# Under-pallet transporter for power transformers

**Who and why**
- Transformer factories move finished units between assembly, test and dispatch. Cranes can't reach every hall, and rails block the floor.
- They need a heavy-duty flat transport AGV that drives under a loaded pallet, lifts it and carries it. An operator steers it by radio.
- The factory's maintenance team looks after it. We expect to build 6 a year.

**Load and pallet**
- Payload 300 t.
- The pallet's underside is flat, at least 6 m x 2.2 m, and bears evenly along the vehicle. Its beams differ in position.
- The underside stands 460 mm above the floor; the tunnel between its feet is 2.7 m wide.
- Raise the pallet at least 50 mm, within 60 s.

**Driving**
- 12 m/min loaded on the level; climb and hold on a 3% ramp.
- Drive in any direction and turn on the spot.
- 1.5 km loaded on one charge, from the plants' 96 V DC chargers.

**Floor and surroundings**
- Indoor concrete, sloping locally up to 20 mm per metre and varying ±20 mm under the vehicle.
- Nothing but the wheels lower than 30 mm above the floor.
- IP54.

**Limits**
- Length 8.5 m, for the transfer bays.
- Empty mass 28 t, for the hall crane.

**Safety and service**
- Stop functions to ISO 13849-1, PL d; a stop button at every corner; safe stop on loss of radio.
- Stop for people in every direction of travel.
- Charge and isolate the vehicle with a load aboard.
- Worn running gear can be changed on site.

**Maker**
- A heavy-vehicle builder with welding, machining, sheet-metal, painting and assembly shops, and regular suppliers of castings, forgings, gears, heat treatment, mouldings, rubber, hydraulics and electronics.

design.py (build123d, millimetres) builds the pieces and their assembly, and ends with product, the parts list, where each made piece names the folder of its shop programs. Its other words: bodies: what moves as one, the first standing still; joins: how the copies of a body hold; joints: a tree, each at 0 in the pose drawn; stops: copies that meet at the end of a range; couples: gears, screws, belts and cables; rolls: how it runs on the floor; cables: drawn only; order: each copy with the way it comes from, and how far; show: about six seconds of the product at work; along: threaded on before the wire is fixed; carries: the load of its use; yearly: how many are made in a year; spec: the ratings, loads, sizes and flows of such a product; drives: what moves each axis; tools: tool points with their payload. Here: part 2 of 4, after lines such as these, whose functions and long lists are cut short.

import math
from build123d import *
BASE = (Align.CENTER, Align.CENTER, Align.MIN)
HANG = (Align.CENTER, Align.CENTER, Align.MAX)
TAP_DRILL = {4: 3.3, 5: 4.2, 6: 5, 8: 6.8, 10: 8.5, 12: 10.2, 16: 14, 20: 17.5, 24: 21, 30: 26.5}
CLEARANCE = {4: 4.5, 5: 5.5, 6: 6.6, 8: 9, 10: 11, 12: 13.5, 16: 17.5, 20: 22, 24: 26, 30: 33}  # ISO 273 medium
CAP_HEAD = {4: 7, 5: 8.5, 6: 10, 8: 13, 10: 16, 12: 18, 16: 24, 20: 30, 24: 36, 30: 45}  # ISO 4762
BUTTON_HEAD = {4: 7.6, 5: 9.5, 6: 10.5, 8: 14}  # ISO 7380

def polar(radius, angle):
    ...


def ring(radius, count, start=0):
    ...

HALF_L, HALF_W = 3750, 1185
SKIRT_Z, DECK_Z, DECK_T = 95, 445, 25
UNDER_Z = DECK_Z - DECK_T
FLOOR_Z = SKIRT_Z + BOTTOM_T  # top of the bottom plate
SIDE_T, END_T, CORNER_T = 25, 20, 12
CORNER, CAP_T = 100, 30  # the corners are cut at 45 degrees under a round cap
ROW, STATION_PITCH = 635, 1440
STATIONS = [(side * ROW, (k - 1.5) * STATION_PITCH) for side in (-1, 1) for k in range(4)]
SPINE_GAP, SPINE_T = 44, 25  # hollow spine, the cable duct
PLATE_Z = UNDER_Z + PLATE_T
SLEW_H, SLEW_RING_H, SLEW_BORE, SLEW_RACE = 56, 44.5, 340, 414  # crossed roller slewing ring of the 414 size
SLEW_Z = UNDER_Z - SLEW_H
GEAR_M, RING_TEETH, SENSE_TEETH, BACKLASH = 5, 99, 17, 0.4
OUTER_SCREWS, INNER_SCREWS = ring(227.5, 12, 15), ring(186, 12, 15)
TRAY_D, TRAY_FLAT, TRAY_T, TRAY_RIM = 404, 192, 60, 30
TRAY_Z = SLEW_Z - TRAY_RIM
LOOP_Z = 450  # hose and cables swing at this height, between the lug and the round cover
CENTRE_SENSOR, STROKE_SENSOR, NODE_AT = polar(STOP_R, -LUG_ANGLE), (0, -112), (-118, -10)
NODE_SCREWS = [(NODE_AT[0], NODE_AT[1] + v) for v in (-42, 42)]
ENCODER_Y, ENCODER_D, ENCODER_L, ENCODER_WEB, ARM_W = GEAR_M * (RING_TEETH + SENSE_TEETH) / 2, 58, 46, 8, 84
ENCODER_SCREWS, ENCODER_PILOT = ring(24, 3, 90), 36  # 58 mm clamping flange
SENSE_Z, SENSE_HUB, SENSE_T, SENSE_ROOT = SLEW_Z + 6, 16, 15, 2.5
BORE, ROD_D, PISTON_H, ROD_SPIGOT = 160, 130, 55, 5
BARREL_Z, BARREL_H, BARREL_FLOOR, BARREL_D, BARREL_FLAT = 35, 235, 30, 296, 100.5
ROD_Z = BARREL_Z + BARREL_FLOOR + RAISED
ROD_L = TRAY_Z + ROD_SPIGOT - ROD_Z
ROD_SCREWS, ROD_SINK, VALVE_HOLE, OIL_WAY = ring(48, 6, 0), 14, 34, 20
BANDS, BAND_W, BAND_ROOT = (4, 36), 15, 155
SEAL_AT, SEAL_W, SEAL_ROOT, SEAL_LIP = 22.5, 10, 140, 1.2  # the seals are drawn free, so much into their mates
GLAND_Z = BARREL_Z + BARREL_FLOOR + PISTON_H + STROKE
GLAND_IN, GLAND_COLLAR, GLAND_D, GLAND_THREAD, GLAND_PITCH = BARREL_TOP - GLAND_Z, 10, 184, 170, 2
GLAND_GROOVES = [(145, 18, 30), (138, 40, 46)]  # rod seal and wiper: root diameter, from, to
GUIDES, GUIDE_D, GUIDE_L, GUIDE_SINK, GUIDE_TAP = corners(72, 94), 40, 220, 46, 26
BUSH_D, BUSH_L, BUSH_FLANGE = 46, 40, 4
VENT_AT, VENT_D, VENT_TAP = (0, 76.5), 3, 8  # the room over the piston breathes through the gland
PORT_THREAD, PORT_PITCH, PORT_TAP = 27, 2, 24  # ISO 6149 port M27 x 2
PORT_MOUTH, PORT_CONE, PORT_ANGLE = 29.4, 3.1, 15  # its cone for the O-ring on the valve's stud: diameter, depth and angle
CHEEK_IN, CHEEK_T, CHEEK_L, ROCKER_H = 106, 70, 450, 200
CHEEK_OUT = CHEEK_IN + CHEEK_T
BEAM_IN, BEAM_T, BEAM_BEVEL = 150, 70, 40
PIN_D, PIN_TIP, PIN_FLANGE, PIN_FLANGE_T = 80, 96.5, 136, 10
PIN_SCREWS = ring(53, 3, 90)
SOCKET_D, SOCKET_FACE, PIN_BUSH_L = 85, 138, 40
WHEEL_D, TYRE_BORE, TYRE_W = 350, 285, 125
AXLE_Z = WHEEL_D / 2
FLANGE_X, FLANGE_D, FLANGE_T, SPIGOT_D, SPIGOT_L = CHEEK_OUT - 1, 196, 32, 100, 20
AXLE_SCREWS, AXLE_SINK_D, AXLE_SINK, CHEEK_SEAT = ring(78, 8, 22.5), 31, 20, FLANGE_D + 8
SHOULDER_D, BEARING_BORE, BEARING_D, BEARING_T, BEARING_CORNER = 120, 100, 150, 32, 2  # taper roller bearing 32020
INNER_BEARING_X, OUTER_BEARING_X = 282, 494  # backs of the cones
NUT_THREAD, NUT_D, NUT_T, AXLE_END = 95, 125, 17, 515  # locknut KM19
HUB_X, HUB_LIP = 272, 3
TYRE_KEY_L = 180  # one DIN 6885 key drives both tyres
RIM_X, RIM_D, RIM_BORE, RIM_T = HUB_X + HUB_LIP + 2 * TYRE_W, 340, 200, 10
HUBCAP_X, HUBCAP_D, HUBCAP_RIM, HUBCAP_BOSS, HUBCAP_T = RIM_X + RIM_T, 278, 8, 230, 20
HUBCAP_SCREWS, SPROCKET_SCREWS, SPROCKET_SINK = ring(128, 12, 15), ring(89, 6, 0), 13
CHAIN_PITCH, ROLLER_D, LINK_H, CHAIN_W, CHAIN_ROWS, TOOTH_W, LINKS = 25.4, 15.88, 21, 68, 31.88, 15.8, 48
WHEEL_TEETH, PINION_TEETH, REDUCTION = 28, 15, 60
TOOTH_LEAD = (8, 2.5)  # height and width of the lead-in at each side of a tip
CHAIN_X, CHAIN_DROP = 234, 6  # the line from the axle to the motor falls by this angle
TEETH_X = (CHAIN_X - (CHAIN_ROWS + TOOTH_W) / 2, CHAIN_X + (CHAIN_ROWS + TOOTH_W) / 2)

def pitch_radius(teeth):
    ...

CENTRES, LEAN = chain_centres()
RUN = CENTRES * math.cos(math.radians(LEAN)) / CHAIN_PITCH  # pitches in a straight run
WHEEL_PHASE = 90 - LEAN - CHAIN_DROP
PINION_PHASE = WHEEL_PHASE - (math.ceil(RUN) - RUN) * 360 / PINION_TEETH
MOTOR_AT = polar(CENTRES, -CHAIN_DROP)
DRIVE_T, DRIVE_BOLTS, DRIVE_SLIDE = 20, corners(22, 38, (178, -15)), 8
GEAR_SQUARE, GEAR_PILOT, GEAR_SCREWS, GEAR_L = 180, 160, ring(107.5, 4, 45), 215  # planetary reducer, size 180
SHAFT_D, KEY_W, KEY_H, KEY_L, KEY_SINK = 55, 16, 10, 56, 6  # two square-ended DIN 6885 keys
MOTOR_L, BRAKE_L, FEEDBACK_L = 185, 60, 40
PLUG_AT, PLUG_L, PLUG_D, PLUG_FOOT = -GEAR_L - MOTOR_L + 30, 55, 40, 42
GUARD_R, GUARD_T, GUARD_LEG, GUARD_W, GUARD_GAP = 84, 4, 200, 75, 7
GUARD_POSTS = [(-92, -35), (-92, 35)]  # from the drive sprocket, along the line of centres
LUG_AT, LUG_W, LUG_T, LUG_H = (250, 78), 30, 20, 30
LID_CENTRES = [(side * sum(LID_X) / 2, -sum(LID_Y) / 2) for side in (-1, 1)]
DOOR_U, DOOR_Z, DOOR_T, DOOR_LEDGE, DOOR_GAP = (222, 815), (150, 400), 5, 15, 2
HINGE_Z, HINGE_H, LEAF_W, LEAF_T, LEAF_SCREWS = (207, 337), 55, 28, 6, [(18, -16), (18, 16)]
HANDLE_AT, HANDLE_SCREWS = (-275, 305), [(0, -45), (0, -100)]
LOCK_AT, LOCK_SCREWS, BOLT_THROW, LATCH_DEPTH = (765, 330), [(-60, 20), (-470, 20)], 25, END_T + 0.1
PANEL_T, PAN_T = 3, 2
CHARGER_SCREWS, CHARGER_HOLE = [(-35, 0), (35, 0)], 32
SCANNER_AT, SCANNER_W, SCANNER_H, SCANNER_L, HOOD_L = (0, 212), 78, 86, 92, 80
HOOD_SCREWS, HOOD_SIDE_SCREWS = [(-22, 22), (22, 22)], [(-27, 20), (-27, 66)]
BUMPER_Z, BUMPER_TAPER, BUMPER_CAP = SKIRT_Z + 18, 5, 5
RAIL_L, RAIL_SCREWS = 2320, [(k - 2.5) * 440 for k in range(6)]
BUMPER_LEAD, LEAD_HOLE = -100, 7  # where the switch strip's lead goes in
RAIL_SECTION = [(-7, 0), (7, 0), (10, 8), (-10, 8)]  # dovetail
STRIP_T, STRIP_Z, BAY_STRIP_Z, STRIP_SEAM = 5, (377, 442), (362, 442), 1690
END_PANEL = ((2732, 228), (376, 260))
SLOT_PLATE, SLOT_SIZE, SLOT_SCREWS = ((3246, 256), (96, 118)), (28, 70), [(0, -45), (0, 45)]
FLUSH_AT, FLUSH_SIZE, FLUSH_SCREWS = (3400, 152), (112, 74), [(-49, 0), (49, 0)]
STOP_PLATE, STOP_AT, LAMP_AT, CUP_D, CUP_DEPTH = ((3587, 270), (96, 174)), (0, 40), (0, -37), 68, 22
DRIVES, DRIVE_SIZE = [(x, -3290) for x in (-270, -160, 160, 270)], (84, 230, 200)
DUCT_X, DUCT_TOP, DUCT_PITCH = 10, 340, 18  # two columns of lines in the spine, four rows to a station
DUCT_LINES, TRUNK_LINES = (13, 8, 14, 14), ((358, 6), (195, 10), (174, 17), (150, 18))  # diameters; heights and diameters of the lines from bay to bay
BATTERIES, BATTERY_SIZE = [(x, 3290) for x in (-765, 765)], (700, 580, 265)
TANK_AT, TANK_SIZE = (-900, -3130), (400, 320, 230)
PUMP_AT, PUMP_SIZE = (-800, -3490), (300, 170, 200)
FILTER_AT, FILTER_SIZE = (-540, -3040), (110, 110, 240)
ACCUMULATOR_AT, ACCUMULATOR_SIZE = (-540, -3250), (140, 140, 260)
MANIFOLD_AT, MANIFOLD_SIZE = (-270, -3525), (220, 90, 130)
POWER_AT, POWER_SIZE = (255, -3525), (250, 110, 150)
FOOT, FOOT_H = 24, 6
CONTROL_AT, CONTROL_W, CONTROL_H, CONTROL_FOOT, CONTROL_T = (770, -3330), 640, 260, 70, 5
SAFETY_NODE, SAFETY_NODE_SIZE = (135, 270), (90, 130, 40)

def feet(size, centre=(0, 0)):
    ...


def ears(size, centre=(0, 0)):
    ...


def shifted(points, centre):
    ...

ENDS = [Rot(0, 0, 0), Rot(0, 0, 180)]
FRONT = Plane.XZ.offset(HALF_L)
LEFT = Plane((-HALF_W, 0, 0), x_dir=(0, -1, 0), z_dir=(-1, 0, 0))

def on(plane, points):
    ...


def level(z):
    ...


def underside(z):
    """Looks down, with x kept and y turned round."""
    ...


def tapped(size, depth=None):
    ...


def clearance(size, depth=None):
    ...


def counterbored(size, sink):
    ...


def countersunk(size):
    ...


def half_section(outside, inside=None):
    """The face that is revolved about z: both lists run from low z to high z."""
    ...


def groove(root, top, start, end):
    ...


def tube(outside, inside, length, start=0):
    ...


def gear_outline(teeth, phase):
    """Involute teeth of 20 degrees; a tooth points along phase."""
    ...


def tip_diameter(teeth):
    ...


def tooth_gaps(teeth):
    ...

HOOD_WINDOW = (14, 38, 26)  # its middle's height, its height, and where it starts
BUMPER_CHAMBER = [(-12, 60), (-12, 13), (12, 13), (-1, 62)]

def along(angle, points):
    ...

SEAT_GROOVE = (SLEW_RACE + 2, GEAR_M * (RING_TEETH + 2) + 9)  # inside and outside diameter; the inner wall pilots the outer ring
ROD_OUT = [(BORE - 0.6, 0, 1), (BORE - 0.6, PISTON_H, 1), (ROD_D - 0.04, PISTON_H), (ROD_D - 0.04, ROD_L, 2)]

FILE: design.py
PORT_THROAT = PORT_MOUTH - 2 * PORT_CONE * math.tan(math.radians(PORT_ANGLE))
PORT_START = ROD_L - PORT_CONE - (PORT_THROAT - PORT_THREAD) / 2
PORT_SEAT = [(PORT_THREAD, PORT_START), (PORT_THROAT, ROD_L - PORT_CONE), (PORT_MOUTH, ROD_L)]
ROD_IN = [(60, 0), (60, 3), (OIL_WAY, 3), (OIL_WAY, ROD_L - PORT_TAP - 7), (PORT_THREAD - PORT_PITCH, ROD_L - PORT_TAP - 6), (PORT_THREAD - PORT_PITCH, ROD_L - PORT_TAP), (PORT_THREAD, ROD_L - PORT_TAP), *PORT_SEAT]
ROD_GROOVES = [(BAND_ROOT, BANDS[0], BANDS[0] + BAND_W), (SEAL_ROOT, SEAL_AT, SEAL_AT + SEAL_W), (BAND_ROOT, BANDS[1], BANDS[1] + BAND_W)]


def make_piston_rod():
    with BuildPart() as rod:
        revolve(half_section(ROD_OUT, ROD_IN), Axis.Z)
        for root, start, end in ROD_GROOVES:
            groove(root, BORE, start, end)
        with on(level(ROD_L), ROD_SCREWS):
            tapped(12, 24)
    return rod.part


THREAD_START = BARREL_H - GLAND_IN + 14
BARREL_OUT = [(BARREL_D, 0, 2), (BARREL_D, BARREL_H, 2)]
BARREL_IN = [(0, 0), (0, BARREL_FLOOR), (BORE, BARREL_FLOOR), (BORE, THREAD_START - 8), (BORE + 4, THREAD_START - 4), (GLAND_THREAD + 1, THREAD_START - 4), (GLAND_THREAD + 1, THREAD_START), (GLAND_THREAD, THREAD_START), (GLAND_THREAD, BARREL_H)]
SOCKET_Z, SOCKET_FLOOR = AXLE_Z - BARREL_Z, PIN_TIP - 0.8
GUIDE_WAY, GUIDE_SEAT = 42, BUSH_L + 2


def make_barrel():
    with BuildPart() as barrel:
        revolve(half_section(BARREL_OUT, BARREL_IN), Axis.Z)
        Box(2 * BARREL_FLAT, 2 * SOCKET_FACE, BARREL_H, align=BASE, mode=Mode.INTERSECT)
        for side in (-1, 1):
            with Locations(Plane((0, side * SOCKET_FACE, SOCKET_Z), z_dir=(0, side, 0))):
                Hole(SOCKET_D / 2, PIN_BUSH_L)
                Hole(PIN_D / 2 + 1, SOCKET_FACE - SOCKET_FLOOR)
        with on(level(BARREL_H), GUIDES):
            Hole(GUIDE_WAY / 2)
            Hole(BUSH_D / 2, GUIDE_SEAT)
            with Locations((0, 0, -GUIDE_SEAT)):
                Cone(GUIDE_WAY / 2, BUSH_D / 2 - 0.2, 1.1, align=HANG, mode=Mode.SUBTRACT)
    return barrel.part


GLAND_H = GLAND_IN + GLAND_COLLAR
GLAND_OUT = [(BORE - 0.1, 0, 1), (BORE - 0.1, 15), (GLAND_THREAD, 15, 1.5), (GLAND_THREAD, GLAND_IN - 4), (GLAND_THREAD - 4, GLAND_IN - 4), (GLAND_THREAD - 4, GLAND_IN), (GLAND_D, GLAND_IN), (GLAND_D, GLAND_H, 1)]
GLAND_BORE = [(ROD_D + 0.06, 0, 1), (ROD_D + 0.06, GLAND_H, 0.5)]
GLAND_PINS = ring(80, 2, 0)  # for a pin spanner


def make_gland():
    with BuildPart() as gland:
        revolve(half_section(GLAND_OUT, GLAND_BORE), Axis.Z)
        for root, start, end in GLAND_GROOVES:
            groove(root, ROD_D, start, end)
        with on(level(GLAND_H), GLAND_PINS):
            Hole(3.5, 6)
        with on(level(GLAND_H), [VENT_AT]):
            Hole(VENT_D / 2)
            tapped(5, VENT_TAP)
    return gland.part


GUIDE_OUT = [(GUIDE_D - 0.05, 0, 2), (GUIDE_D - 0.05, GUIDE_L, 1)]


def make_guide_rod():
    with BuildPart() as rod:
        revolve(half_section(GUIDE_OUT), Axis.Z)
        with Locations((0, 0, GUIDE_L)):
            tapped(12, GUIDE_TAP)
    return rod.part


BUSH_OUT = [(BUSH_D + 0.09, 0, 1), (BUSH_D + 0.09, BUSH_L - 2), (BUSH_D - 1, BUSH_L - 2), (BUSH_D - 1, BUSH_L), (50, BUSH_L), (50, BUSH_L + BUSH_FLANGE, 0.5)]
BUSH_IN = [(GUIDE_D + 0.2, 0), (GUIDE_D + 0.2, BUSH_L + BUSH_FLANGE, 1)]  # it closes by 0.08 when pressed in


def make_guide_bush():
    with BuildPart() as bush:
        revolve(half_section(BUSH_OUT, BUSH_IN), Axis.Z)
    return bush.part


# ---- Rocker
def make_cheek():
    """Own origin on the axle, z = 0 on the outer face."""
    with BuildPart() as cheek:
        Box(CHEEK_L, ROCKER_H, CHEEK_T, align=HANG)
        Box(CHEEK_SEAT, ROCKER_H, CHEEK_OUT - FLANGE_X, align=HANG, mode=Mode.SUBTRACT)
        Hole(SPIGOT_D / 2, SPIGOT_L + 3)
        with Locations(*AXLE_SCREWS):
            tapped(20)
        with Locations(*DRIVE_BOLTS):
            tapped(16)
    return cheek.part


def make_rocker_beam():
    """Own origin on the pin, z = 0 on the outer face."""
    with BuildPart() as beam:
        Box(2 * CHEEK_IN, ROCKER_H, BEAM_T, align=HANG)
        chamfer(beam.edges().filter_by(Axis.Z), BEAM_BEVEL)  # grooves for the welds to the cheeks
        Hole(PIN_D / 2)
        with Locations(*PIN_SCREWS):
            Hole(TAP_DRILL[10] / 2)
            tapped(10, 20)
    return beam.part


PIN_L = BEAM_IN + BEAM_T - PIN_TIP
PIN_OUT = [(PIN_D - 0.05, -PIN_L, 2), (PIN_D - 0.05, -3), (PIN_D - 2, -3), (PIN_D - 2, 0), (PIN_FLANGE, 0), (PIN_FLANGE, PIN_FLANGE_T, 1)]


def make_rocking_pin():
    with BuildPart() as pin:
        revolve(half_section(PIN_OUT), Axis.Z)
        with on(level(PIN_FLANGE_T), PIN_SCREWS):
            countersunk(10)
    return pin.part


# ---- Wheel
NUT_X = OUTER_BEARING_X
CONE_SEAT, CUP_SEAT, TYRE_SEAT = BEARING_BORE - 0.03, BEARING_D - 0.06, TYRE_BORE + 0.09  # g6: the standing cones slide, to be set by the nut; P7; keyed press fit
AXLE_OUT = [
    (SPIGOT_D - 0.08, FLANGE_X - SPIGOT_L, 1.5), (SPIGOT_D - 0.08, FLANGE_X), (FLANGE_D, FLANGE_X, 1), (FLANGE_D, FLANGE_X + FLANGE_T, 1),
    (SHOULDER_D, FLANGE_X + FLANGE_T), (SHOULDER_D, INNER_BEARING_X, 2), (CONE_SEAT, INNER_BEARING_X), (CONE_SEAT, NUT_X - 5, 1),
    (NUT_THREAD - 4, NUT_X - 5), (NUT_THREAD - 4, NUT_X - 1), (NUT_THREAD, NUT_X - 1), (NUT_THREAD, AXLE_END, 1.5),
]
AXLE_FILLETS = [(SHOULDER_D, FLANGE_X + FLANGE_T, 8), (CONE_SEAT, INNER_BEARING_X, BEARING_CORNER)]  # diameter, z and radius


def make_stub_axle():
    with BuildPart() as axle:
        revolve(half_section(AXLE_OUT), Axis.Z)
        for d, z, radius in AXLE_FILLETS:
            fillet(axle.edges().filter_by(GeomType.CIRCLE).sort_by_distance((d / 2, 0, z))[0], radius)
        with on(level(FLANGE_X + FLANGE_T), AXLE_SCREWS):
            Hole(CLEARANCE[20] / 2, FLANGE_T)
            Hole(AXLE_SINK_D / 2, AXLE_SINK)
    return axle.part


HUB_OUT = [(TYRE_BORE + 10, HUB_X, 0.5), (TYRE_BORE + 10, HUB_X + HUB_LIP), (TYRE_SEAT, HUB_X + HUB_LIP), (TYRE_SEAT, RIM_X, 2), (RIM_BORE - 0.5, RIM_X), (RIM_BORE - 0.5, HUBCAP_X - 1, 1)]
HUB_IN = [
    (CUP_SEAT, HUB_X, 1), (CUP_SEAT, INNER_BEARING_X + BEARING_T), (BEARING_D - 14, INNER_BEARING_X + BEARING_T),
    (BEARING_D - 14, OUTER_BEARING_X - BEARING_T), (CUP_SEAT, OUTER_BEARING_X - BEARING_T), (CUP_SEAT, HUBCAP_X - 1, 1),
]


def make_tyre_key():
    with BuildPart() as key:
        with BuildSketch(Plane.YZ.offset(TYRE_BORE / 2 - KEY_SINK)):
            with Locations((0, RIM_X - TYRE_W)):
                SlotOverall(TYRE_KEY_L, KEY_W, rotation=90)
        extrude(amount=KEY_H)
    return key.part


def make_hub():
    with BuildPart() as hub:
        revolve(half_section(HUB_OUT, HUB_IN), Axis.Z)
        add(make_tyre_key(), mode=Mode.SUBTRACT)
        with on(underside(HUB_X), SPROCKET_SCREWS):
            tapped(12, 26)
        with on(level(RIM_X), HUBCAP_SCREWS):
            tapped(8, 16)
    return hub.part


def make_rim():
    with BuildPart() as rim:
        add(tube(RIM_D, RIM_BORE, RIM_T, RIM_X))
        with Locations(*HUBCAP_SCREWS):
            clearance(8, HUBCAP_X)
    return rim.part


HUBCAP_OUT = [(BEARING_D - 0.1, HUBCAP_X - 6, 1), (BEARING_D - 0.1, HUBCAP_X), (HUBCAP_D, HUBCAP_X), (HUBCAP_D, HUBCAP_X + HUBCAP_RIM, 1.5), (HUBCAP_BOSS + 6, HUBCAP_X + HUBCAP_RIM), (HUBCAP_BOSS + 2, HUBCAP_X + HUBCAP_T - 4), (HUBCAP_BOSS - 8, HUBCAP_X + HUBCAP_T)]


def make_wheel_cover():
    with BuildPart() as cover:
        revolve(half_section(HUBCAP_OUT), Axis.Z)
        with on(level(HUBCAP_X + HUBCAP_RIM), HUBCAP_SCREWS):
            clearance(8, HUBCAP_RIM)
    return cover.part


# ---- Chain drive
def tooth_rows(teeth, rim):
    """The turned contour of both rows of teeth, whose tips narrow to lead the chain in."""
    tip, (drop, lead), rows = tip_diameter(teeth), TOOTH_LEAD, []
    for start in (TEETH_X[0], TEETH_X[1] - TOOTH_W):
        rows += [(rim, start), (tip - 2 * drop, start), (tip, start + lead), (tip, start + TOOTH_W - lead), (tip - 2 * drop, start + TOOTH_W), (rim, start + TOOTH_W)]
    return rows


SEAL_D, SEAL_T = 140, 13
SPROCKET_RIM, PINION_RIM, PINION_X = 202, 94, CHEEK_OUT + DRIVE_T + 2
SPROCKET_OUT = [*tooth_rows(WHEEL_TEETH, SPROCKET_RIM)[1:], (SPROCKET_RIM, HUB_X), (BEARING_D - 0.1, HUB_X), (BEARING_D - 0.1, HUB_X + 5, 1)]
SPROCKET_IN = [(SHOULDER_D + 8, TEETH_X[0], 2), (SHOULDER_D + 8, HUB_X + 5 - SEAL_T - 2), (SEAL_D, HUB_X + 5 - SEAL_T - 2), (SEAL_D, HUB_X + 5, 1)]
PINION_OUT = [(PINION_RIM, PINION_X, 1), *tooth_rows(PINION_TEETH, PINION_RIM)[:-1]]
PINION_IN = [(SHAFT_D, PINION_X, 1), (SHAFT_D, TEETH_X[1], 1)]
KEYWAY_TOP = SHAFT_D / 2 + KEY_H - KEY_SINK + 0.3


def make_wheel_sprocket():
    with BuildPart() as sprocket:
        revolve(half_section(SPROCKET_OUT, SPROCKET_IN), Axis.Z)
        extrude(tooth_gaps(WHEEL_TEETH), HUB_X, dir=(0, 0, 1), mode=Mode.SUBTRACT)
        with on(underside(TEETH_X[0]), SPROCKET_SCREWS):
            counterbored(12, SPROCKET_SINK)
    return sprocket.part


def make_drive_sprocket():
    with BuildPart() as sprocket:
        revolve(half_section(PINION_OUT, PINION_IN), Axis.Z)
        extrude(tooth_gaps(PINION_TEETH), HUB_X, dir=(0, 0, 1), mode=Mode.SUBTRACT)
        Box(2 * KEYWAY_TOP, KEY_W, HUB_X, align=BASE, mode=Mode.SUBTRACT)
    return sprocket.part


END_WASHER_D, END_WASHER_T = 70, 10


def make_end_washer():
    with BuildPart() as washer:
        Cylinder(END_WASHER_D / 2, END_WASHER_T, align=HANG)
        countersunk(12)
    return washer.part


def make_drive_plate():
    """Own origin on the axle, z = 0 on the cheek; the slots let it slide to tension the chain."""
    u, v = MOTOR_AT
    with BuildPart() as plate:
        with BuildSketch() as outline:
            Polygon((120, -ROCKER_H / 2), (200, -ROCKER_H / 2), (230, v - 95), (u + 100, v - 95), (u + 100, v + 100), (u + 30, ROCKER_H / 2), (120, ROCKER_H / 2), align=None)
            fillet(outline.vertices(), 12)
            with Locations(*DRIVE_BOLTS):
                SlotCenterToCenter(DRIVE_SLIDE, CLEARANCE[16], mode=Mode.SUBTRACT)
        extrude(amount=DRIVE_T)
        with Locations((u, v, DRIVE_T)):
            Hole(GEAR_PILOT / 2 + 0.02)
            with Locations(*GEAR_SCREWS):
                countersunk(12)
            with Locations(*along(-CHAIN_DROP, GUARD_POSTS)):
                tapped(8)
    return plate.part


def make_tension_lug():
    with BuildPart() as lug:
        Box(LUG_H, LUG_W, LUG_T)
        tapped(12)
    return lug.part


def make_chain_guard():
    """A strip rolled round the drive sprocket; own +x points away from the wheel."""
    with BuildPart() as guard:
        with BuildSketch():
            with BuildLine():
                for radius in (GUARD_R, GUARD_R + GUARD_T):
                    CenterArc((0, 0), radius, LEAN - 90, 180 - 2 * LEAN)
                for side in (-1, 1):
                    inner, outer = [Vector(polar(r, side * (90 - LEAN))) for r in (GUARD_R, GUARD_R + GUARD_T)]
                    leg = Vector(polar(GUARD_LEG, side * (180 - LEAN)))
                    Polyline(inner, inner + leg, outer + leg, outer)
            make_face()
        extrude(amount=GUARD_W)
    return guard.part


def make_guard_cover():
    """It closes the guard's side up to the tyre, and comes off with it."""
    outer = GUARD_R + GUARD_T
    with BuildPart() as cover:
        with BuildSketch():
            Circle(outer)
            starts = [Vector(polar(outer, side * (90 - LEAN))) for side in (-1, 1)]
            ends = [start + Vector(polar(GUARD_LEG, side * (180 - LEAN))) for side, start in zip((-1, 1), starts)]
            Polygon(*starts, *ends[::-1], align=None)
            with Locations((-CENTRES, 0)):
                Circle(WHEEL_D / 2 + GUARD_GAP, mode=Mode.SUBTRACT)
        extrude(amount=PANEL_T)
        with Locations(*GUARD_POSTS):
            clearance(8)
    return cover.part

# ---- Bought: fasteners. A screw's origin is the face that bears, its shank points to -z
def screw(kind, size, length):
    with BuildPart() as piece:
        shank = [(size, -length, 0.1 * size)]
        if kind == "cap":
            head, top = [(size, 0), (CAP_HEAD[size], 0), (CAP_HEAD[size], size, 0.1 * size)], size
        elif kind == "button":
            wide, top = BUTTON_HEAD[size], 0.55 * size
            head = [(size, 0), (wide, 0), (wide, 0.15 * top), (0.85 * wide, 0.6 * top), (0.55 * wide, top)]
        elif kind == "flat":
            head, top = [(size, -0.62 * size), (2.24 * size, 0)], 0
        else:
            head, top = [(size, 0)], 0
        revolve(half_section(shank + head), Axis.Z)
        with BuildSketch(level(top)):
            RegularPolygon((0.42 if kind == "cap" else 0.29) * size, 6)
        extrude(amount=-0.4 * size, mode=Mode.SUBTRACT)
    return piece.part


def hexagon_bolt(size, length, flange=0):
    with BuildPart() as bolt:
        revolve(half_section([(size, -length, 0.6), (size, 0)]), Axis.Z)
        with BuildSketch():
            RegularPolygon(0.75 * size, 6, major_radius=False)
        extrude(amount=(0.9 if flange else 0.625) * size)
        if flange:
            Cylinder(flange / 2, 0.2 * size, align=BASE)
    return bolt.part


def hexagon_nut(size, high):
    with BuildPart() as nut:
        with BuildSketch():
            RegularPolygon(0.75 * size, 6, major_radius=False)
        extrude(amount=high)
        Hole(size / 2)
    return nut.part


def turned(outside, inside=None):
    with BuildPart() as piece:
        revolve(half_section(outside, inside), Axis.Z)
    return piece.part


def make_key():
    with BuildPart() as key:
        with Locations((SHAFT_D / 2 - KEY_SINK, 0, CHEEK_OUT + SHAFT_END)):
            Box(KEY_H, KEY_W, KEY_L, align=(Align.MIN, Align.CENTER, Align.MAX))
    return key.part


def make_guard_post():
    with BuildPart() as post:
        revolve(half_section([(8, -14, 0.8), (8, 0)]), Axis.Z)
        with BuildSketch():
            RegularPolygon(6.5, 6, major_radius=False)
        extrude(amount=GUARD_W)
        with Locations((0, 0, GUARD_W)):
            Hole(4, 16)
    return post.part


def make_locknut():
    with BuildPart() as nut:
        revolve(half_section([(NUT_D - 12, 0), (NUT_D, 4), (NUT_D, NUT_T, 1)], [(NUT_THREAD, 0), (NUT_THREAD, NUT_T)]), Axis.Z)
        with PolarLocations(NUT_D / 2, 4):
            Box(8, 10, NUT_T, align=BASE, mode=Mode.SUBTRACT)
    return nut.part


HEXAGON_STANDOFF_MALE_M = 4  # both threads, major diameter
HEXAGON_STANDOFF_MALE_PITCH = 0.7  # thread pitch
HEXAGON_STANDOFF_MALE_L = 10  # length of the hexagon, the height that it gives
HEXAGON_STANDOFF_MALE_STUD = 8  # stud length
HEXAGON_STANDOFF_MALE_AF = 7  # width across flats
HEXAGON_STANDOFF_MALE_DEPTH = 8  # female thread depth


def make_hexagon_standoff_male_standoff():
    up, down = (Align.CENTER, Align.CENTER, Align.MIN), (Align.CENTER, Align.CENTER, Align.MAX)
    with BuildPart() as standoff:
        Cylinder(0.59 * HEXAGON_STANDOFF_MALE_AF, HEXAGON_STANDOFF_MALE_L, align=up)
        chamfer(standoff.edges().filter_by(GeomType.CIRCLE), 0.08 * HEXAGON_STANDOFF_MALE_AF)  # turned ends, which cut the hexagon's corners
        with BuildSketch():
            RegularPolygon(HEXAGON_STANDOFF_MALE_AF / 2, 6, major_radius=False, rotation=30)
        extrude(amount=HEXAGON_STANDOFF_MALE_L, mode=Mode.INTERSECT)
        with Locations((0, 0, HEXAGON_STANDOFF_MALE_L)):
            Cylinder(HEXAGON_STANDOFF_MALE_M / 2, HEXAGON_STANDOFF_MALE_DEPTH, align=down, mode=Mode.SUBTRACT)  # female thread, at its major diameter
        Cylinder(HEXAGON_STANDOFF_MALE_M / 2 - 0.65 * HEXAGON_STANDOFF_MALE_PITCH, 1.5 * HEXAGON_STANDOFF_MALE_PITCH, align=down)  # undercut
        with Locations((0, 0, -1.5 * HEXAGON_STANDOFF_MALE_PITCH)):
            Cylinder(HEXAGON_STANDOFF_MALE_M / 2, HEXAGON_STANDOFF_MALE_STUD - 1.5 * HEXAGON_STANDOFF_MALE_PITCH, align=down)  # stud
        chamfer(standoff.edges().group_by(Axis.Z)[0], 0.6 * HEXAGON_STANDOFF_MALE_PITCH)
    return standoff.part

def make_tyre():
    tread = [(TYRE_BORE + 16, 0), (WHEEL_D - 8, 0.5), (WHEEL_D, 4), (WHEEL_D, TYRE_W - 4), (WHEEL_D - 8, TYRE_W - 0.5), (TYRE_BORE + 16, TYRE_W)]
    with BuildPart() as tyre:
        revolve(half_section(tread, [(TYRE_BORE, 0, 1), (TYRE_BORE, TYRE_W, 1)]), Axis.Z)
        Box(TYRE_BORE / 2 + KEY_H - KEY_SINK + 0.3, KEY_W + 0.1, TYRE_W, align=(Align.MIN, Align.CENTER, Align.MIN), mode=Mode.SUBTRACT)
    return tyre.part


def make_bearing_cone():
    """Own z = 0 is the cone's back; the rollers are drawn as one band."""
    return turned([(119, 0), (119, 5), (142.5, 8), (131.5, BEARING_T - 3), (112, BEARING_T - 3), (112, BEARING_T)], [(BEARING_BORE, 0, BEARING_CORNER), (BEARING_BORE, BEARING_T, 1)])


def make_bearing_cup():
    return turned([(BEARING_D, 8), (BEARING_D, BEARING_T, 1.5)], [(142.6, 8), (131.6, BEARING_T - 3), (131.6, BEARING_T)])


def make_hub_seal():
    return turned([(SEAL_D + 0.3, 0, 1), (SEAL_D + 0.3, SEAL_T)], [(SHOULDER_D + 2, 0), (SHOULDER_D, 8), (SHOULDER_D + 6, 10), (SHOULDER_D + 8, 3), (SEAL_D - 4, 3), (SEAL_D - 4, SEAL_T)])


RACE_Z, RACE_HALF = SLEW_H / 2, 10


def make_slewing_outer_ring():
    with BuildPart() as outer:
        extrude(Pos(0, 0, SLEW_H) * gear_outline(RING_TEETH, 90 + 180 / RING_TEETH), -SLEW_RING_H, dir=(0, 0, 1))
        bore = SEAT_GROOVE[0]
        revolve(half_section([(bore, 0), (bore, RACE_Z - RACE_HALF), (bore + 2 * RACE_HALF, RACE_Z), (bore, RACE_Z + RACE_HALF), (bore, SLEW_H)]), Axis.Z, mode=Mode.SUBTRACT)
        with on(level(SLEW_H), OUTER_SCREWS):
            Hole(6, 22)
    return outer.part


def make_slewing_inner_ring():
    wide, vee = SLEW_RACE - 2, SEAT_GROOVE[0] + 2 * RACE_HALF - 0.1
    with BuildPart() as inner:
        revolve(half_section([(wide, 0), (wide, RACE_Z - (vee - wide) / 2), (vee, RACE_Z), (wide, RACE_Z + (vee - wide) / 2), (wide, SLEW_RING_H)], [(SLEW_BORE, 0, 1), (SLEW_BORE, SLEW_RING_H)]), Axis.Z)
        with on(level(SLEW_RING_H), INNER_SCREWS):
            counterbored(12, 12.5)
    return inner.part


def chain_pins():
    """Clockwise from the top of the wheel sprocket; the drive sprocket lies on +x."""
    big, small = pitch_radius(WHEEL_TEETH), pitch_radius(PINION_TEETH)
    wrap, far, pins = PINION_TEETH * (0.5 - LEAN / 180), Vector(CENTRES, 0), []
    for s in range(LINKS):
        if s < RUN:
            pins.append(Vector(polar(big, 90 - LEAN)) + Vector(polar(s * CHAIN_PITCH, -LEAN)))
        elif s < RUN + wrap:
            pins.append(far + Vector(polar(small, 90 - LEAN - (s - RUN) * 360 / PINION_TEETH)))
        elif s < 2 * RUN + wrap:
            pins.append(far + Vector(polar(small, LEAN - 90)) - Vector(polar((s - RUN - wrap) * CHAIN_PITCH, LEAN)))
        else:
            pins.append(Vector(polar(big, LEAN - 90 - (s - 2 * RUN - wrap) * 360 / WHEEL_TEETH)))
    return pins


def make_chain():
    pins, inside = chain_pins(), 17.02
    with BuildSketch() as plates:
        for a, b in zip(pins, pins[1:] + pins[:1]):
            with Locations(Location((a + b) / 2, math.degrees(math.atan2(b.Y - a.Y, b.X - a.X)))):
                Rectangle(CHAIN_PITCH, 15)
        with Locations(*pins):
            Circle(LINK_H / 2)
    with BuildPart() as chain:
        for start, end in ((-CHAIN_W / 2 + 2, -(CHAIN_ROWS + inside) / 2), ((inside - CHAIN_ROWS) / 2, (CHAIN_ROWS - inside) / 2), ((CHAIN_ROWS + inside) / 2, CHAIN_W / 2 - 2)):
            extrude(Pos(0, 0, start) * plates.sketch, end - start, dir=(0, 0, 1))
        with Locations(*pins):
            Cylinder(ROLLER_D / 2, CHAIN_W)
    return chain.part


# ---- Bought: gear motor. Own z = 0 is the reducer's flange, the shaft points to +z
SHAFT_END = TEETH_X[1] - CHEEK_OUT - 1
MOTOR_END = -GEAR_L - MOTOR_L
PLUG_H = GEAR_SQUARE / 2 + PLUG_FOOT / 2


def square_frame(start, end, corner):
    with BuildPart() as block:
        with BuildSketch(level(start)) as outline:
            Rectangle(GEAR_SQUARE, GEAR_SQUARE)
            chamfer(outline.vertices(), corner)
        extrude(amount=end - start)
    return block.part


def make_reducer_case():
    with BuildPart() as case:
        add([square_frame(-30, 0, 8), square_frame(-GEAR_L, 30 - GEAR_L, 8)])
        Cylinder(86, GEAR_L, align=HANG)
        revolve(half_section([(GEAR_PILOT, 0), (GEAR_PILOT, 15, 1)]), Axis.Z)
        revolve(half_section([(35.1, -GEAR_L), (35.1, -170), (140.1, -170), (140.1, -40), (70.1, -40), (70.1, 15)]), Axis.Z, mode=Mode.SUBTRACT)
        with Locations(*GEAR_SCREWS):
            Hole(6, 24)
    return case.part


def make_reducer_output():
    shoulder = PINION_X - CHEEK_OUT
    with BuildPart() as shaft:
        revolve(half_section([(140, -169.9), (140, -40.1), (70, -40.1), (70, shoulder), (SHAFT_D, shoulder), (SHAFT_D, SHAFT_END, 1)], [(35.1, -169.9), (35.1, -130), (0, -130), (0, SHAFT_END)]), Axis.Z)
        with Locations(*[Pos(0, 0, -CHEEK_OUT) * turn for turn in ENDS]):
            add(make_key(), mode=Mode.SUBTRACT)
        with Locations((0, 0, SHAFT_END)):
            Hole(6, 28)
    return shaft.part


def make_motor_stator():
    with BuildPart() as stator:
        add([square_frame(-GEAR_L - 18, -GEAR_L, 8), square_frame(MOTOR_END, -GEAR_L - 18, 28)])
        with Locations((0, PLUG_H - 2, PLUG_AT)):  # angled M40 hybrid socket, 70 A
            Box(PLUG_FOOT, PLUG_FOOT, PLUG_FOOT)
            Cylinder(PLUG_D / 2, PLUG_L, align=HANG)
        revolve(half_section([(35.1, MOTOR_END), (35.1, MOTOR_END + 20), (101, MOTOR_END + 20), (101, -GEAR_L - 25), (35.1, -GEAR_L - 25), (35.1, -GEAR_L)]), Axis.Z, mode=Mode.SUBTRACT)
    return stator.part


def make_motor_rotor():
    tail = MOTOR_END - BRAKE_L
    return turned([(10, tail - 25), (10, tail), (35, tail), (35, MOTOR_END + 20.1), (100, MOTOR_END + 20.1), (100, -GEAR_L - 25.1), (35, -GEAR_L - 25.1), (35, -131)])


def make_motor_brake():
    return turned([(160, MOTOR_END - BRAKE_L, 5), (160, MOTOR_END)], [(35.1, MOTOR_END - BRAKE_L), (35.1, MOTOR_END)])


def make_motor_encoder():
    tail = MOTOR_END - BRAKE_L
    return turned([(96, tail - FEEDBACK_L, 6), (96, tail)], [(0, tail - FEEDBACK_L), (0, tail - 26), (10.1, tail - 26), (10.1, tail)])


# ---- Bought: sensors and valve of a module
def make_encoder_case():
    with BuildPart() as case:
        revolve(half_section([(ENCODER_D, -ENCODER_L, 2), (ENCODER_D, 0), (ENCODER_PILOT, 0), (ENCODER_PILOT, 10, 0.5)], [(0, -ENCODER_L), (0, -20), (16.1, -20), (16.1, -10), (10.1, -10), (10.1, 10)]), Axis.Z)
        with Locations(*ENCODER_SCREWS):
            Hole(2, 8)
    return case.part


def make_encoder_shaft():
    return turned([(16, -19.9), (16, -10.1), (10, -10.1), (10, 36, 0.5)])


def barrel_sensor(inside, outside):
    """An M18 x 1 barrel, screwed in up to its collar on z = 0."""
    with BuildPart() as sensor:
        revolve(half_section([(18, -inside, 1), (18, 0), (16, 0), (16, outside, 1)]), Axis.Z)
        with BuildSketch():
            RegularPolygon(12, 6, major_radius=False)
        extrude(amount=4)
    return sensor.part


VALVE_H, VALVE_HEAD, VALVE_FLAT, VALVE_PORT = 44, 20, 23, 270


def make_holding_valve():
    """Own z = 0 is the end of the rod that it is screwed into. The hose leaves its head above the seat's lug."""
    high, port = TRAY_T - ROD_SPIGOT + 2, LOOP_Z - ROD_Z - ROD_L
    with BuildPart() as valve:
        revolve(half_section([(PORT_THREAD, -18, 1.5), (PORT_THREAD, 0), (33, 0), (33, high)]), Axis.Z)
        with BuildSketch(level(high)):
            RegularPolygon(VALVE_FLAT, 6, major_radius=False)
        extrude(amount=VALVE_H - 14)
        with Locations((0, 0, high + VALVE_H - 14)):
            Cylinder(18, 14, align=BASE)
        with BuildSketch(level(high + VALVE_H)):
            RegularPolygon(VALVE_FLAT, 6, major_radius=False)
        extrude(amount=VALVE_HEAD)
        with Locations((0, 0, -18)):
            Hole(5, port + 21)
        with Locations(Plane((*polar(VALVE_FLAT, VALVE_PORT), port), z_dir=(*polar(1, VALVE_PORT), 0))):
            Hole(3, VALVE_FLAT)
    return valve.part


def make_breather():
    with BuildPart() as plug:
        revolve(half_section([(5, -6, 0.5), (5, 0)]), Axis.Z)
        with BuildSketch():
            RegularPolygon(4, 6, major_radius=False)
        extrude(amount=4)
        Hole(1.25)
    return plug.part


def make_sensor_node():
    with BuildPart() as node:
        Box(36, 70, 18, align=BASE)
        Box(20, 96, 4, align=BASE)
        with Locations(*shifted(NODE_SCREWS, [-v for v in NODE_AT])):
            clearance(5)
    return node.part


# ---- Bought: fittings of the outside
def hinge_leaf(way, knuckles):
    """Own y is the pin, the leaf's back lies on z = 0."""
    with BuildPart() as leaf:
        with Locations((way * (LEAF_W + LEAF_T + 0.5) / 2, 0)):
            Box(LEAF_W - LEAF_T - 0.5, HINGE_H, LEAF_T, align=BASE)
        for middle, high in knuckles:
            with Locations((0, middle, LEAF_T)):
                Cylinder(LEAF_T - 0.2, high, rotation=(90, 0, 0))
            with Locations((way * (LEAF_T + 2) / 2, middle)):
                Box(LEAF_T, high, LEAF_T, align=BASE)
        with Locations((0, 0, LEAF_T)):
            Cylinder(2.5 if way > 0 else 2.55, HINGE_H, rotation=(90, 0, 0), mode=Mode.ADD if way > 0 else Mode.SUBTRACT)
        with on(level(LEAF_T), [(way * u, v) for u, v in LEAF_SCREWS]):
            countersunk(5)
    return leaf.part


def make_handle_housing():
    with BuildPart() as housing:
        with Locations((0, -47)):
            Box(40, 145, 8, align=BASE)
        with Locations((0, -108)):
            Box(58, 26, 12, align=BASE)
        Cylinder(11, LATCH_DEPTH - 0.1, align=HANG)
        Hole(5.05)
        with Locations(*HANDLE_SCREWS):
            Hole(2.5, 7)
    return housing.part


def make_handle_lever():
    with BuildPart() as lever:
        with BuildSketch(level(8.1)):
            with Locations((0, -36)):
                RectangleRounded(24, 104, 4)
        extrude(amount=7)
        with Locations((0, 0, -LATCH_DEPTH)):
            Cylinder(5, LATCH_DEPTH + 9, align=BASE)
            Box(7, 7, 4, align=HANG)
    return lever.part


def make_handle_cam():
    """Its edges are ramps of 17 degrees that draw the door onto its gasket."""
    with BuildPart() as cam:
        for z, wide in ((0, 8), (-1.8, 20), (-4, 20)):
            with BuildSketch(level(z - LATCH_DEPTH)):
                with Locations((21, 0)):
                    SlotCenterToCenter(42, wide)
        loft(ruled=True)
        Box(7, 7, 2 * LATCH_DEPTH, align=HANG, mode=Mode.SUBTRACT)
    return cam.part


LOCK_L, LOCK_BOLT_Z = 490, -LATCH_DEPTH - 5


def make_lock_case():
    with BuildPart() as case:
        with Locations((20 - LOCK_L / 2 - 10, 0, -DOOR_T)):
            Box(LOCK_L + 20, 24, LATCH_DEPTH + 9, align=HANG)
        with Locations(*[(u, v - 3, -DOOR_T) for u, v in LOCK_SCREWS]):
            Box(16, 22, PANEL_T, align=HANG)
        with Locations((0, 0, -DOOR_T)):
            Cylinder(11, DOOR_T + 3, align=BASE)
        with Locations((0, 0, 3)):
            Box(3, 11, 4, mode=Mode.SUBTRACT)
        with Locations(*LOCK_SCREWS):
            clearance(5)
        with Locations(Plane((-LOCK_L, 0, LOCK_BOLT_Z), z_dir=(1, 0, 0))):
            Hole(5.05, 200)
    return case.part


def make_lock_bolt():
    with BuildPart() as bolt:
        with BuildSketch(Plane.YZ.offset(DOOR_U[0] - LOCK_AT[0] + 2)):
            with Locations((0, LOCK_BOLT_Z)):
                Circle(5)
        extrude(amount=220)
        chamfer(bolt.edges().group_by(Axis.X)[0], 3)  # draws the door onto its gasket
    return bolt.part


SCANNER_BACK = PANEL_T + 3.5  # clear of the guard's screws and bends


def make_scanner_case():
    middle, high, start = HOOD_WINDOW
    with BuildPart() as case:
        with BuildSketch(Plane.XZ) as plan:
            with Locations((0, SCANNER_BACK)):
                Rectangle(SCANNER_W, SCANNER_L, align=(Align.CENTER, Align.MIN))
            fillet(plan.vertices().group_by(Axis.Y)[-1], 12)
        extrude(amount=SCANNER_H / 2, both=True)
        with Locations((0, middle, start)):
            Box(SCANNER_W, high, SCANNER_L, align=BASE, mode=Mode.SUBTRACT)
        with Locations((0, SCANNER_H / 2, SCANNER_L - 2)):
            Box(SCANNER_W, 30, 20, align=BASE, mode=Mode.SUBTRACT)
        with Locations((0, -24, SCANNER_BACK + SCANNER_L)):
            Hole(12, 8)
        for side in (-1, 1):
            with on(Plane.YZ.offset(side * SCANNER_W / 2), HOOD_SIDE_SCREWS):
                Hole(2.5, 9)
    return case.part


def make_scanner_window():
    middle, high, start = HOOD_WINDOW
    with BuildPart() as window:
        with Locations(Plane((0, middle, start + 32), z_dir=(0, 1, 0))):
            Cone(27, 32, high)
    return window.part


EMERGENCY_STOP_D = 22  # threaded body in the hole
EMERGENCY_STOP_COLLAR = 29.5  # collar diameter
EMERGENCY_STOP_COLLAR_H = 11  # collar height
EMERGENCY_STOP_HEAD = 40  # mushroom head diameter
EMERGENCY_STOP_HEAD_H = 19  # head height
EMERGENCY_STOP_RISE = 39  # head's top above the panel, without a key
EMERGENCY_STOP_TRAVEL = 5  # travel to the latch
EMERGENCY_STOP_KEY_D = 0  # lock barrel in the head, 0 for twist release
EMERGENCY_STOP_PANEL = 2  # panel thickness that it is drawn for
EMERGENCY_STOP_MAX_PANEL = 5  # thickest panel
EMERGENCY_STOP_NUT = 29  # fixing ring diameter
EMERGENCY_STOP_NUT_H = 6  # fixing ring height
EMERGENCY_STOP_DEEP = 47  # depth behind the panel's front, without solder tabs
EMERGENCY_STOP_BLOCK_W = 10  # width of one contact block
EMERGENCY_STOP_BLOCK_L = 38  # length of the contact blocks
EMERGENCY_STOP_BLOCKS = 2  # contact blocks side by side
EMERGENCY_STOP_SCREW = 5.5  # head of a terminal screw, turned from behind (0: solder tabs)
EMERGENCY_STOP_TERM_W = 0  # solder tab's width (0: screw terminals)
EMERGENCY_STOP_TERM_T = 0  # solder tab's thickness
EMERGENCY_STOP_TERM_L = 0  # solder tab's length


def make_emergency_stop_body():
    with BuildPart() as body:
        Cylinder(EMERGENCY_STOP_COLLAR / 2, EMERGENCY_STOP_COLLAR_H, align=(Align.CENTER, Align.CENTER, Align.MIN))
        fillet(body.edges().group_by(Axis.Z)[-1], 1.2)
        Cylinder(EMERGENCY_STOP_D / 2, EMERGENCY_STOP_MAX_PANEL + EMERGENCY_STOP_NUT_H + 2, rotation=(180, 0, 0), align=(Align.CENTER, Align.CENTER, Align.MIN))
        with Locations((0, 0, EMERGENCY_STOP_COLLAR_H)):
            Cylinder(0.41 * EMERGENCY_STOP_D + 0.15, 2 * EMERGENCY_STOP_TRAVEL + 2, mode=Mode.SUBTRACT)  # the head's stem slides here
    return body.part


def make_emergency_stop_head():
    with BuildPart() as head:
        with Locations((0, 0, EMERGENCY_STOP_RISE - EMERGENCY_STOP_HEAD_H / 2)):
            Cylinder(EMERGENCY_STOP_HEAD / 2, EMERGENCY_STOP_HEAD_H)
        fillet(head.edges().group_by(Axis.Z)[-1], 0.5 * EMERGENCY_STOP_HEAD_H)
        fillet(head.edges().group_by(Axis.Z)[0], 1.5)
        with Locations((0, 0, EMERGENCY_STOP_COLLAR_H - 0.8)):
            Cylinder(0.41 * EMERGENCY_STOP_D, EMERGENCY_STOP_RISE - EMERGENCY_STOP_COLLAR_H - 2, align=(Align.CENTER, Align.CENTER, Align.MIN))
        if EMERGENCY_STOP_KEY_D:
            with Locations((0, 0, EMERGENCY_STOP_RISE - 1)):
                Cylinder(EMERGENCY_STOP_KEY_D / 2, 5, align=(Align.CENTER, Align.CENTER, Align.MIN))
            with Locations((0, 0, EMERGENCY_STOP_RISE + 4)):
                Box(2, 0.55 * EMERGENCY_STOP_KEY_D, 6, mode=Mode.SUBTRACT)  # keyway
        else:
            with BuildSketch(Plane.XY.offset(EMERGENCY_STOP_RISE)):  # arrows that show the way to turn
                for a in (0, 120, 240):
                    SlotArc(CenterArc((0, 0), 0.19 * EMERGENCY_STOP_HEAD, a, 60), 0.035 * EMERGENCY_STOP_HEAD)
                    with Locations(Location((0.19 * EMERGENCY_STOP_HEAD * math.cos(math.radians(a)), 0.19 * EMERGENCY_STOP_HEAD * math.sin(math.radians(a)), 0), (0, 0, a + 30))):
                        RegularPolygon(0.07 * EMERGENCY_STOP_HEAD, 3)
            extrude(amount=-0.7, mode=Mode.SUBTRACT)
    return head.part


def make_emergency_stop_nut():
    with BuildPart() as nut:
        with Locations((0, 0, -EMERGENCY_STOP_PANEL - EMERGENCY_STOP_NUT_H / 2)):
            Cylinder(EMERGENCY_STOP_NUT / 2, EMERGENCY_STOP_NUT_H)
            with PolarLocations(EMERGENCY_STOP_NUT / 2, 12):
                Cylinder(0.05 * EMERGENCY_STOP_NUT, EMERGENCY_STOP_NUT_H, mode=Mode.SUBTRACT)
            Cylinder(EMERGENCY_STOP_D / 2, EMERGENCY_STOP_NUT_H, mode=Mode.SUBTRACT)
    return nut.part


def make_emergency_stop_contacts():
    top = -EMERGENCY_STOP_MAX_PANEL - EMERGENCY_STOP_NUT_H - 2
    with BuildPart() as contacts:
        with Locations((0, 0, top - 3)):
            Box(EMERGENCY_STOP_COLLAR, EMERGENCY_STOP_COLLAR, 6)  # coupling on the body's end
        fillet(contacts.edges().filter_by(Axis.Z), 2)
        with Locations((0, 0, (top - 6 - EMERGENCY_STOP_DEEP) / 2)):
            with GridLocations(EMERGENCY_STOP_BLOCK_W, 0, EMERGENCY_STOP_BLOCKS, 1):
                Box(EMERGENCY_STOP_BLOCK_W - 0.3, EMERGENCY_STOP_BLOCK_L, EMERGENCY_STOP_DEEP + top - 6)
        if EMERGENCY_STOP_SCREW:
            with GridLocations(EMERGENCY_STOP_BLOCK_W, EMERGENCY_STOP_BLOCK_L, EMERGENCY_STOP_BLOCKS, 2):
                with Locations((0, 0, 8 - EMERGENCY_STOP_DEEP)):
                    Box(4.5, 12, 4.5, mode=Mode.SUBTRACT)  # the wire goes in at the block's end
            with GridLocations(EMERGENCY_STOP_BLOCK_W, EMERGENCY_STOP_BLOCK_L - 10, EMERGENCY_STOP_BLOCKS, 2):
                with Locations((0, 0, -EMERGENCY_STOP_DEEP)):
                    Cylinder(EMERGENCY_STOP_SCREW / 2 + 0.5, 6, mode=Mode.SUBTRACT)
                with Locations((0, 0, 2.2 - EMERGENCY_STOP_DEEP)):
                    Cylinder(EMERGENCY_STOP_SCREW / 2, 2.4)  # terminal screw, sunk
                with Locations((0, 0, 1 - EMERGENCY_STOP_DEEP)):
                    Box(EMERGENCY_STOP_SCREW, 1, 1.6, mode=Mode.SUBTRACT)
        else:
            with Locations((0, 0, -EMERGENCY_STOP_DEEP - EMERGENCY_STOP_TERM_L / 2)):
                with GridLocations(EMERGENCY_STOP_BLOCK_W, EMERGENCY_STOP_BLOCK_L - 1.6 * EMERGENCY_STOP_TERM_W, EMERGENCY_STOP_BLOCKS, 2):
                    Box(EMERGENCY_STOP_TERM_W, EMERGENCY_STOP_TERM_T, EMERGENCY_STOP_TERM_L)
    return contacts.part


def make_lamp_body():
    return turned([(20, -42), (20, -28), (22, -28), (22, 0), (50, 0), (50, 4, 1)], [(0, -42), (0, 1), (42, 1), (42, 3), (40, 3), (40, 4)])


def make_lamp_lens():
    return turned([(42, 1), (42, 3), (40, 3), (40, 4), (44, 4), (42, 8), (32, 11), (16, 12.5)])


def make_side_sensor():
    with BuildPart() as sensor:
        Box(34, 102, 36, align=HANG)
        with Locations(*SLOT_SCREWS):
            Hole(2.5, 15)
    return sensor.part


def make_flush_socket():
    with BuildPart() as socket:
        with BuildSketch():
            RectangleRounded(*FLUSH_SIZE, 6)
        extrude(amount=5)
        Box(78, 52, 22, align=HANG)
        with Locations((0, 0, 5)):
            Box(72, 46, 14, align=HANG, mode=Mode.SUBTRACT)
        with Locations((0, 0, -9)):
            Box(60, 34, 9, align=BASE)
        with on(level(5), FLUSH_SCREWS):
            countersunk(5)
    return socket.part


def make_charging_socket():
    with BuildPart() as socket:
        Box(96, 44, 40, align=BASE)
        with Locations(*[(u, 0, 40) for u in (-16, 16)]):
            Box(26, 28, 25, align=HANG, mode=Mode.SUBTRACT)
        with Locations(*CHARGER_SCREWS):
            Hole(2.5, 12)
    return socket.part


def make_cable_gland():
    with BuildPart() as gland:
        revolve(half_section([(16, -10, 1), (16, 0), (20, 0), (20, 14), (14, 21)]), Axis.Z)
        with BuildSketch():
            RegularPolygon(12, 6, major_radius=False)
        extrude(amount=6)
        Hole(2.6)
    return gland.part


def make_lead_bush():
    long = RAIL_SECTION[2][1]
    return turned([(11, -1.5), (11, 0), (LEAD_HOLE, 0), (LEAD_HOLE, long, 0.3)], [(5.2, -1.5), (5.2, long)])


def make_duct_seal():
    """Own z = 0 is the mouth of the spine, y the height from the floor."""
    lines = [(DUCT_TOP - DUCT_PITCH * row, d) for row, d in enumerate(2 * DUCT_LINES)] + list(TRUNK_LINES)
    with BuildPart() as seal:
        with Locations((0, FLOOR_Z)):
            Box(SPINE_GAP, UNDER_Z - FLOOR_Z, 30, align=(Align.CENTER, Align.MIN, Align.MAX))
        for z, d in lines:
            with Locations((-DUCT_X, z), (DUCT_X, z)):
                Hole(d / 2)
    return seal.part


def make_switch_strip():
    with BuildPart() as strip:
        with Locations((0, BUMPER_CHAMBER[1][1])):
            Box(18, 6, RAIL_L, align=(Align.CENTER, Align.MIN, Align.CENTER))
    return strip.part


# ---- Bought: units in the bays
def unit_base(size, step=1):
    with BuildPart() as base:
        Box(size[0], size[1] + 2 * FOOT, FOOT_H, align=BASE)
        with Locations(*feet(size)[::step]):
            clearance(10)
    return base.part


def make_servo_drive():
    wide, long, high = DRIVE_SIZE
    with BuildPart() as drive:
        Box(wide, long, high, align=BASE)
        with Locations(*[(wide / 2, 0, 30 + 20 * k) for k in range(8)]):  # cooling fins
            Box(24, long, 12, mode=Mode.SUBTRACT)
        with on(Plane.XZ.offset(-long / 2), [(0, DUCT_TOP - FLOOR_Z - DUCT_PITCH * row) for row in (1, 2, 3, 5, 6, 7)]):  # sockets for bus and motors
            add(tube(17.5, 15, -12))
        add(unit_base(DRIVE_SIZE, 3))
    return drive.part


def make_battery():
    wide, long, high = BATTERY_SIZE
    with BuildPart() as pack:
        Box(wide, long, high - 20, align=BASE)
        with Locations((0, 0, high - 20)):
            Box(wide - 40, long - 40, 6, align=BASE)
            with GridLocations(wide - 120, long - 120, 2, 2):  # lifting lugs
                Box(50, 12, 20, align=BASE)
            Box(220, 160, 20, align=BASE)  # lid of the management board
        add(unit_base(BATTERY_SIZE))
    return pack.part


def make_oil_tank():
    wide, long, high = TANK_SIZE
    with BuildPart() as tank:
        Box(wide, long, high, align=BASE)
        fillet(tank.edges().filter_by(Axis.Z), 15)
        with Locations((-120, 0, high)):  # filler and breather
            Cylinder(30, 35, align=BASE)
        with Locations((60, 0, high)):
            Cylinder(90, 8, align=BASE)
        add(unit_base(TANK_SIZE))
    return tank.part


PUMP_AXIS, PUMP_L = 105, 130


def make_pump_unit():
    long, wide, high = PUMP_SIZE
    with BuildPart() as unit:
        with Locations((0, 0, PUMP_AXIS)):
            Cylinder(wide / 2, long, rotation=(0, 90, 0))
            with Locations((long / 2 + 20, 0)):  # bell housing and gear pump
                Cone(wide / 2, 55, 40, rotation=(0, 90, 0))
            with Locations((long / 2 + (PUMP_L + 40) / 2, 0)):
                Box(PUMP_L - 40, 90, 110)
        Box(long - 80, 110, 45, align=BASE)
        with Locations((-40, 0, high - 20)):
            Box(110, 90, 50, align=BASE)
        add(unit_base(PUMP_SIZE))
    return unit.part


def make_oil_filter():
    wide, long, high = FILTER_SIZE
    with BuildPart() as unit:
        Box(wide, long, 80, align=BASE)
        revolve(half_section([(84, 80), (84, high, 10)]), Axis.Z)
        add(unit_base(FILTER_SIZE, 3))
    return unit.part


def make_accumulator():
    wide, long, high = ACCUMULATOR_SIZE
    with BuildPart() as unit:
        Box(wide, long, 80, align=BASE)
        with Locations((0, 0, 160)):
            Sphere(wide / 2)
        Cylinder(18, high, align=BASE)
        add(unit_base(ACCUMULATOR_SIZE, 3))
    return unit.part


def make_manifold():
    wide, long, high = MANIFOLD_SIZE
    with BuildPart() as block:
        Box(wide, long, high, align=BASE)
        with Locations(*[(u, 0, high) for u in (-60, 60)]):  # one proportional valve for each pair of cylinders
            Box(46, 70, 50, align=BASE)
            Cylinder(20, 105, align=BASE)
        with Locations(Plane((-30, -long / 2, 85), z_dir=(0, -1, 0))):  # pressure gauge, behind the door
            Cylinder(32, 30, align=BASE)
        add(unit_base(MANIFOLD_SIZE, 3))
    return block.part


def make_power_unit(main):
    """The main one carries two contactors, the fuse and the isolator; the other is the pump's controller with the bay's bus bars."""
    wide, long, high = POWER_SIZE
    with BuildPart() as unit:
        Box(wide, long, high, align=BASE)
        if main:
            with Locations((-85, 0, high), (-10, 0, high)):
                Cylinder(33, 70, align=BASE)
            with Locations((75, 0, high)):
                Box(70, 40, 40, align=BASE)
            with Locations(Plane((40, -long / 2, 90), z_dir=(0, -1, 0))):
                Cylinder(28, 30, align=BASE)
        else:
            with Locations((0, 0, high)):
                with GridLocations(20, 0, 12, 1):
                    Box(4, long, 30, align=BASE)
        add(unit_base(POWER_SIZE, 3))
    return unit.part


def wall_unit(size):
    """A closed electronics case with two terminal ledges and two ears."""
    wide, high, deep = size
    with BuildPart() as case:
        Box(wide, high, deep - 18, align=BASE)
        Box(wide, high - 36, deep, align=BASE)
        Box(wide + 32, 24, PANEL_T, align=BASE)
        with Locations(*ears(size)):
            clearance(5)
    return case.part


def make_wear_band():
    with BuildPart() as band:
        add(tube(BORE - 0.06, BAND_ROOT, BAND_W))
        split(bisect_by=Plane.YZ.offset(1))
    return band.part


def gland_seal(root, start, end):
    return tube(root, ROD_D - 2 * SEAL_LIP, end - start, start)


# ---- Where the copies lie
def at(frames, *moves):
    """Every move in every frame; a move is a Location or a point."""
    return [frame * (move if isinstance(move, Location) else Pos(*move)) for frame in frames for move in moves]


def raised(points, z):
    return [(u, v, z) for u, v in points]


FLIP = Rot(180, 0, 0)
MODULES = [Pos(x, y) for x, y in STATIONS]
OUTWARD = [Pos(x, y) * Rot(0, 0, 180 * (x < 0)) for x, y in STATIONS]
PLATES, TRAYS = at(MODULES, (0, 0, PLATE_Z)), at(MODULES, (0, 0, TRAY_Z))
RODS, GLANDS = at(MODULES, (0, 0, ROD_Z)), at(MODULES, (0, 0, GLAND_Z))
ENCODERS = at(MODULES, (0, ENCODER_Y, SLEW_Z - ENCODER_WEB))
SENSE_PINIONS = at(MODULES, Pos(0, ENCODER_Y, SENSE_Z) * Rot(0, 0, -90))
HALVES = at(MODULES, *ENDS)  # the two drive trains of a module lie 180 degrees apart
AXLES = at(HALVES, Pos(0, 0, AXLE_Z) * Plane.YZ.location)
PINS = at(HALVES, Pos(0, 0, AXLE_Z) * Plane.XZ.location)
WHEELS = at(AXLES, Rot(0, 0, WHEEL_PHASE))
MOTORS = at(AXLES, (*MOTOR_AT, CHEEK_OUT))
GUARDS = at(MOTORS, Pos(0, 0, DRIVE_T) * Rot(0, 0, -CHAIN_DROP))
PINIONS = at(AXLES, Pos(*MOTOR_AT) * Rot(0, 0, PINION_PHASE))
BEARINGS = {"Inner": at(AXLES, (0, 0, INNER_BEARING_X)), "Outer": at(AXLES, Pos(0, 0, OUTER_BEARING_X) * FLIP)}
FRONTS, SIDES = at(ENDS, FRONT.location), at(ENDS, LEFT.location)
SKIRTS = at(SIDES, *[(k * STATION_PITCH, 0) for k in (-1, 0, 1)])
MIRRORED = (Pos(), Pos(0, 0, STRIP_T) * Rot(0, 180, 0))
STOP_PLATES = at(SIDES, *[(way * STOP_PLATE[0][0], STOP_PLATE[0][1]) for way in (1, -1)])
END_PANELS = at(SIDES, *[(way * END_PANEL[0][0], END_PANEL[0][1]) for way in (1, -1)])
CORNERS = at(ENDS, *[Pos(side * (HALF_W - CORNER / 2), CORNER / 2 - HALF_L) * Rot(0, 0, side * 45) for side in (-1, 1)])
AERIAL_FACE = [CORNERS[0] * Plane.XZ.location]
LIDS = at(ENDS, *raised(LID_CENTRES, DECK_Z))
BUMPERS = at(ENDS, Plane((0, -HALF_L, BUMPER_Z), x_dir=(0, 0, 1), z_dir=(1, 0, 0)).location)
HINGES = {side: at(FRONTS, *[Pos(side * DOOR_U[1], z) * Rot(0, 0, 180 * (side < 0)) for z in HINGE_Z]) for side in (-1, 1)}
SCANNERS = at(FRONTS, SCANNER_AT)
NODES = at(FRONTS, Pos(*SAFETY_NODE, -END_T) * FLIP)
CONTROL = [Pos(*CONTROL_AT, FLOOR_Z) * Plane.XZ.location]
HERE = [Pos()]
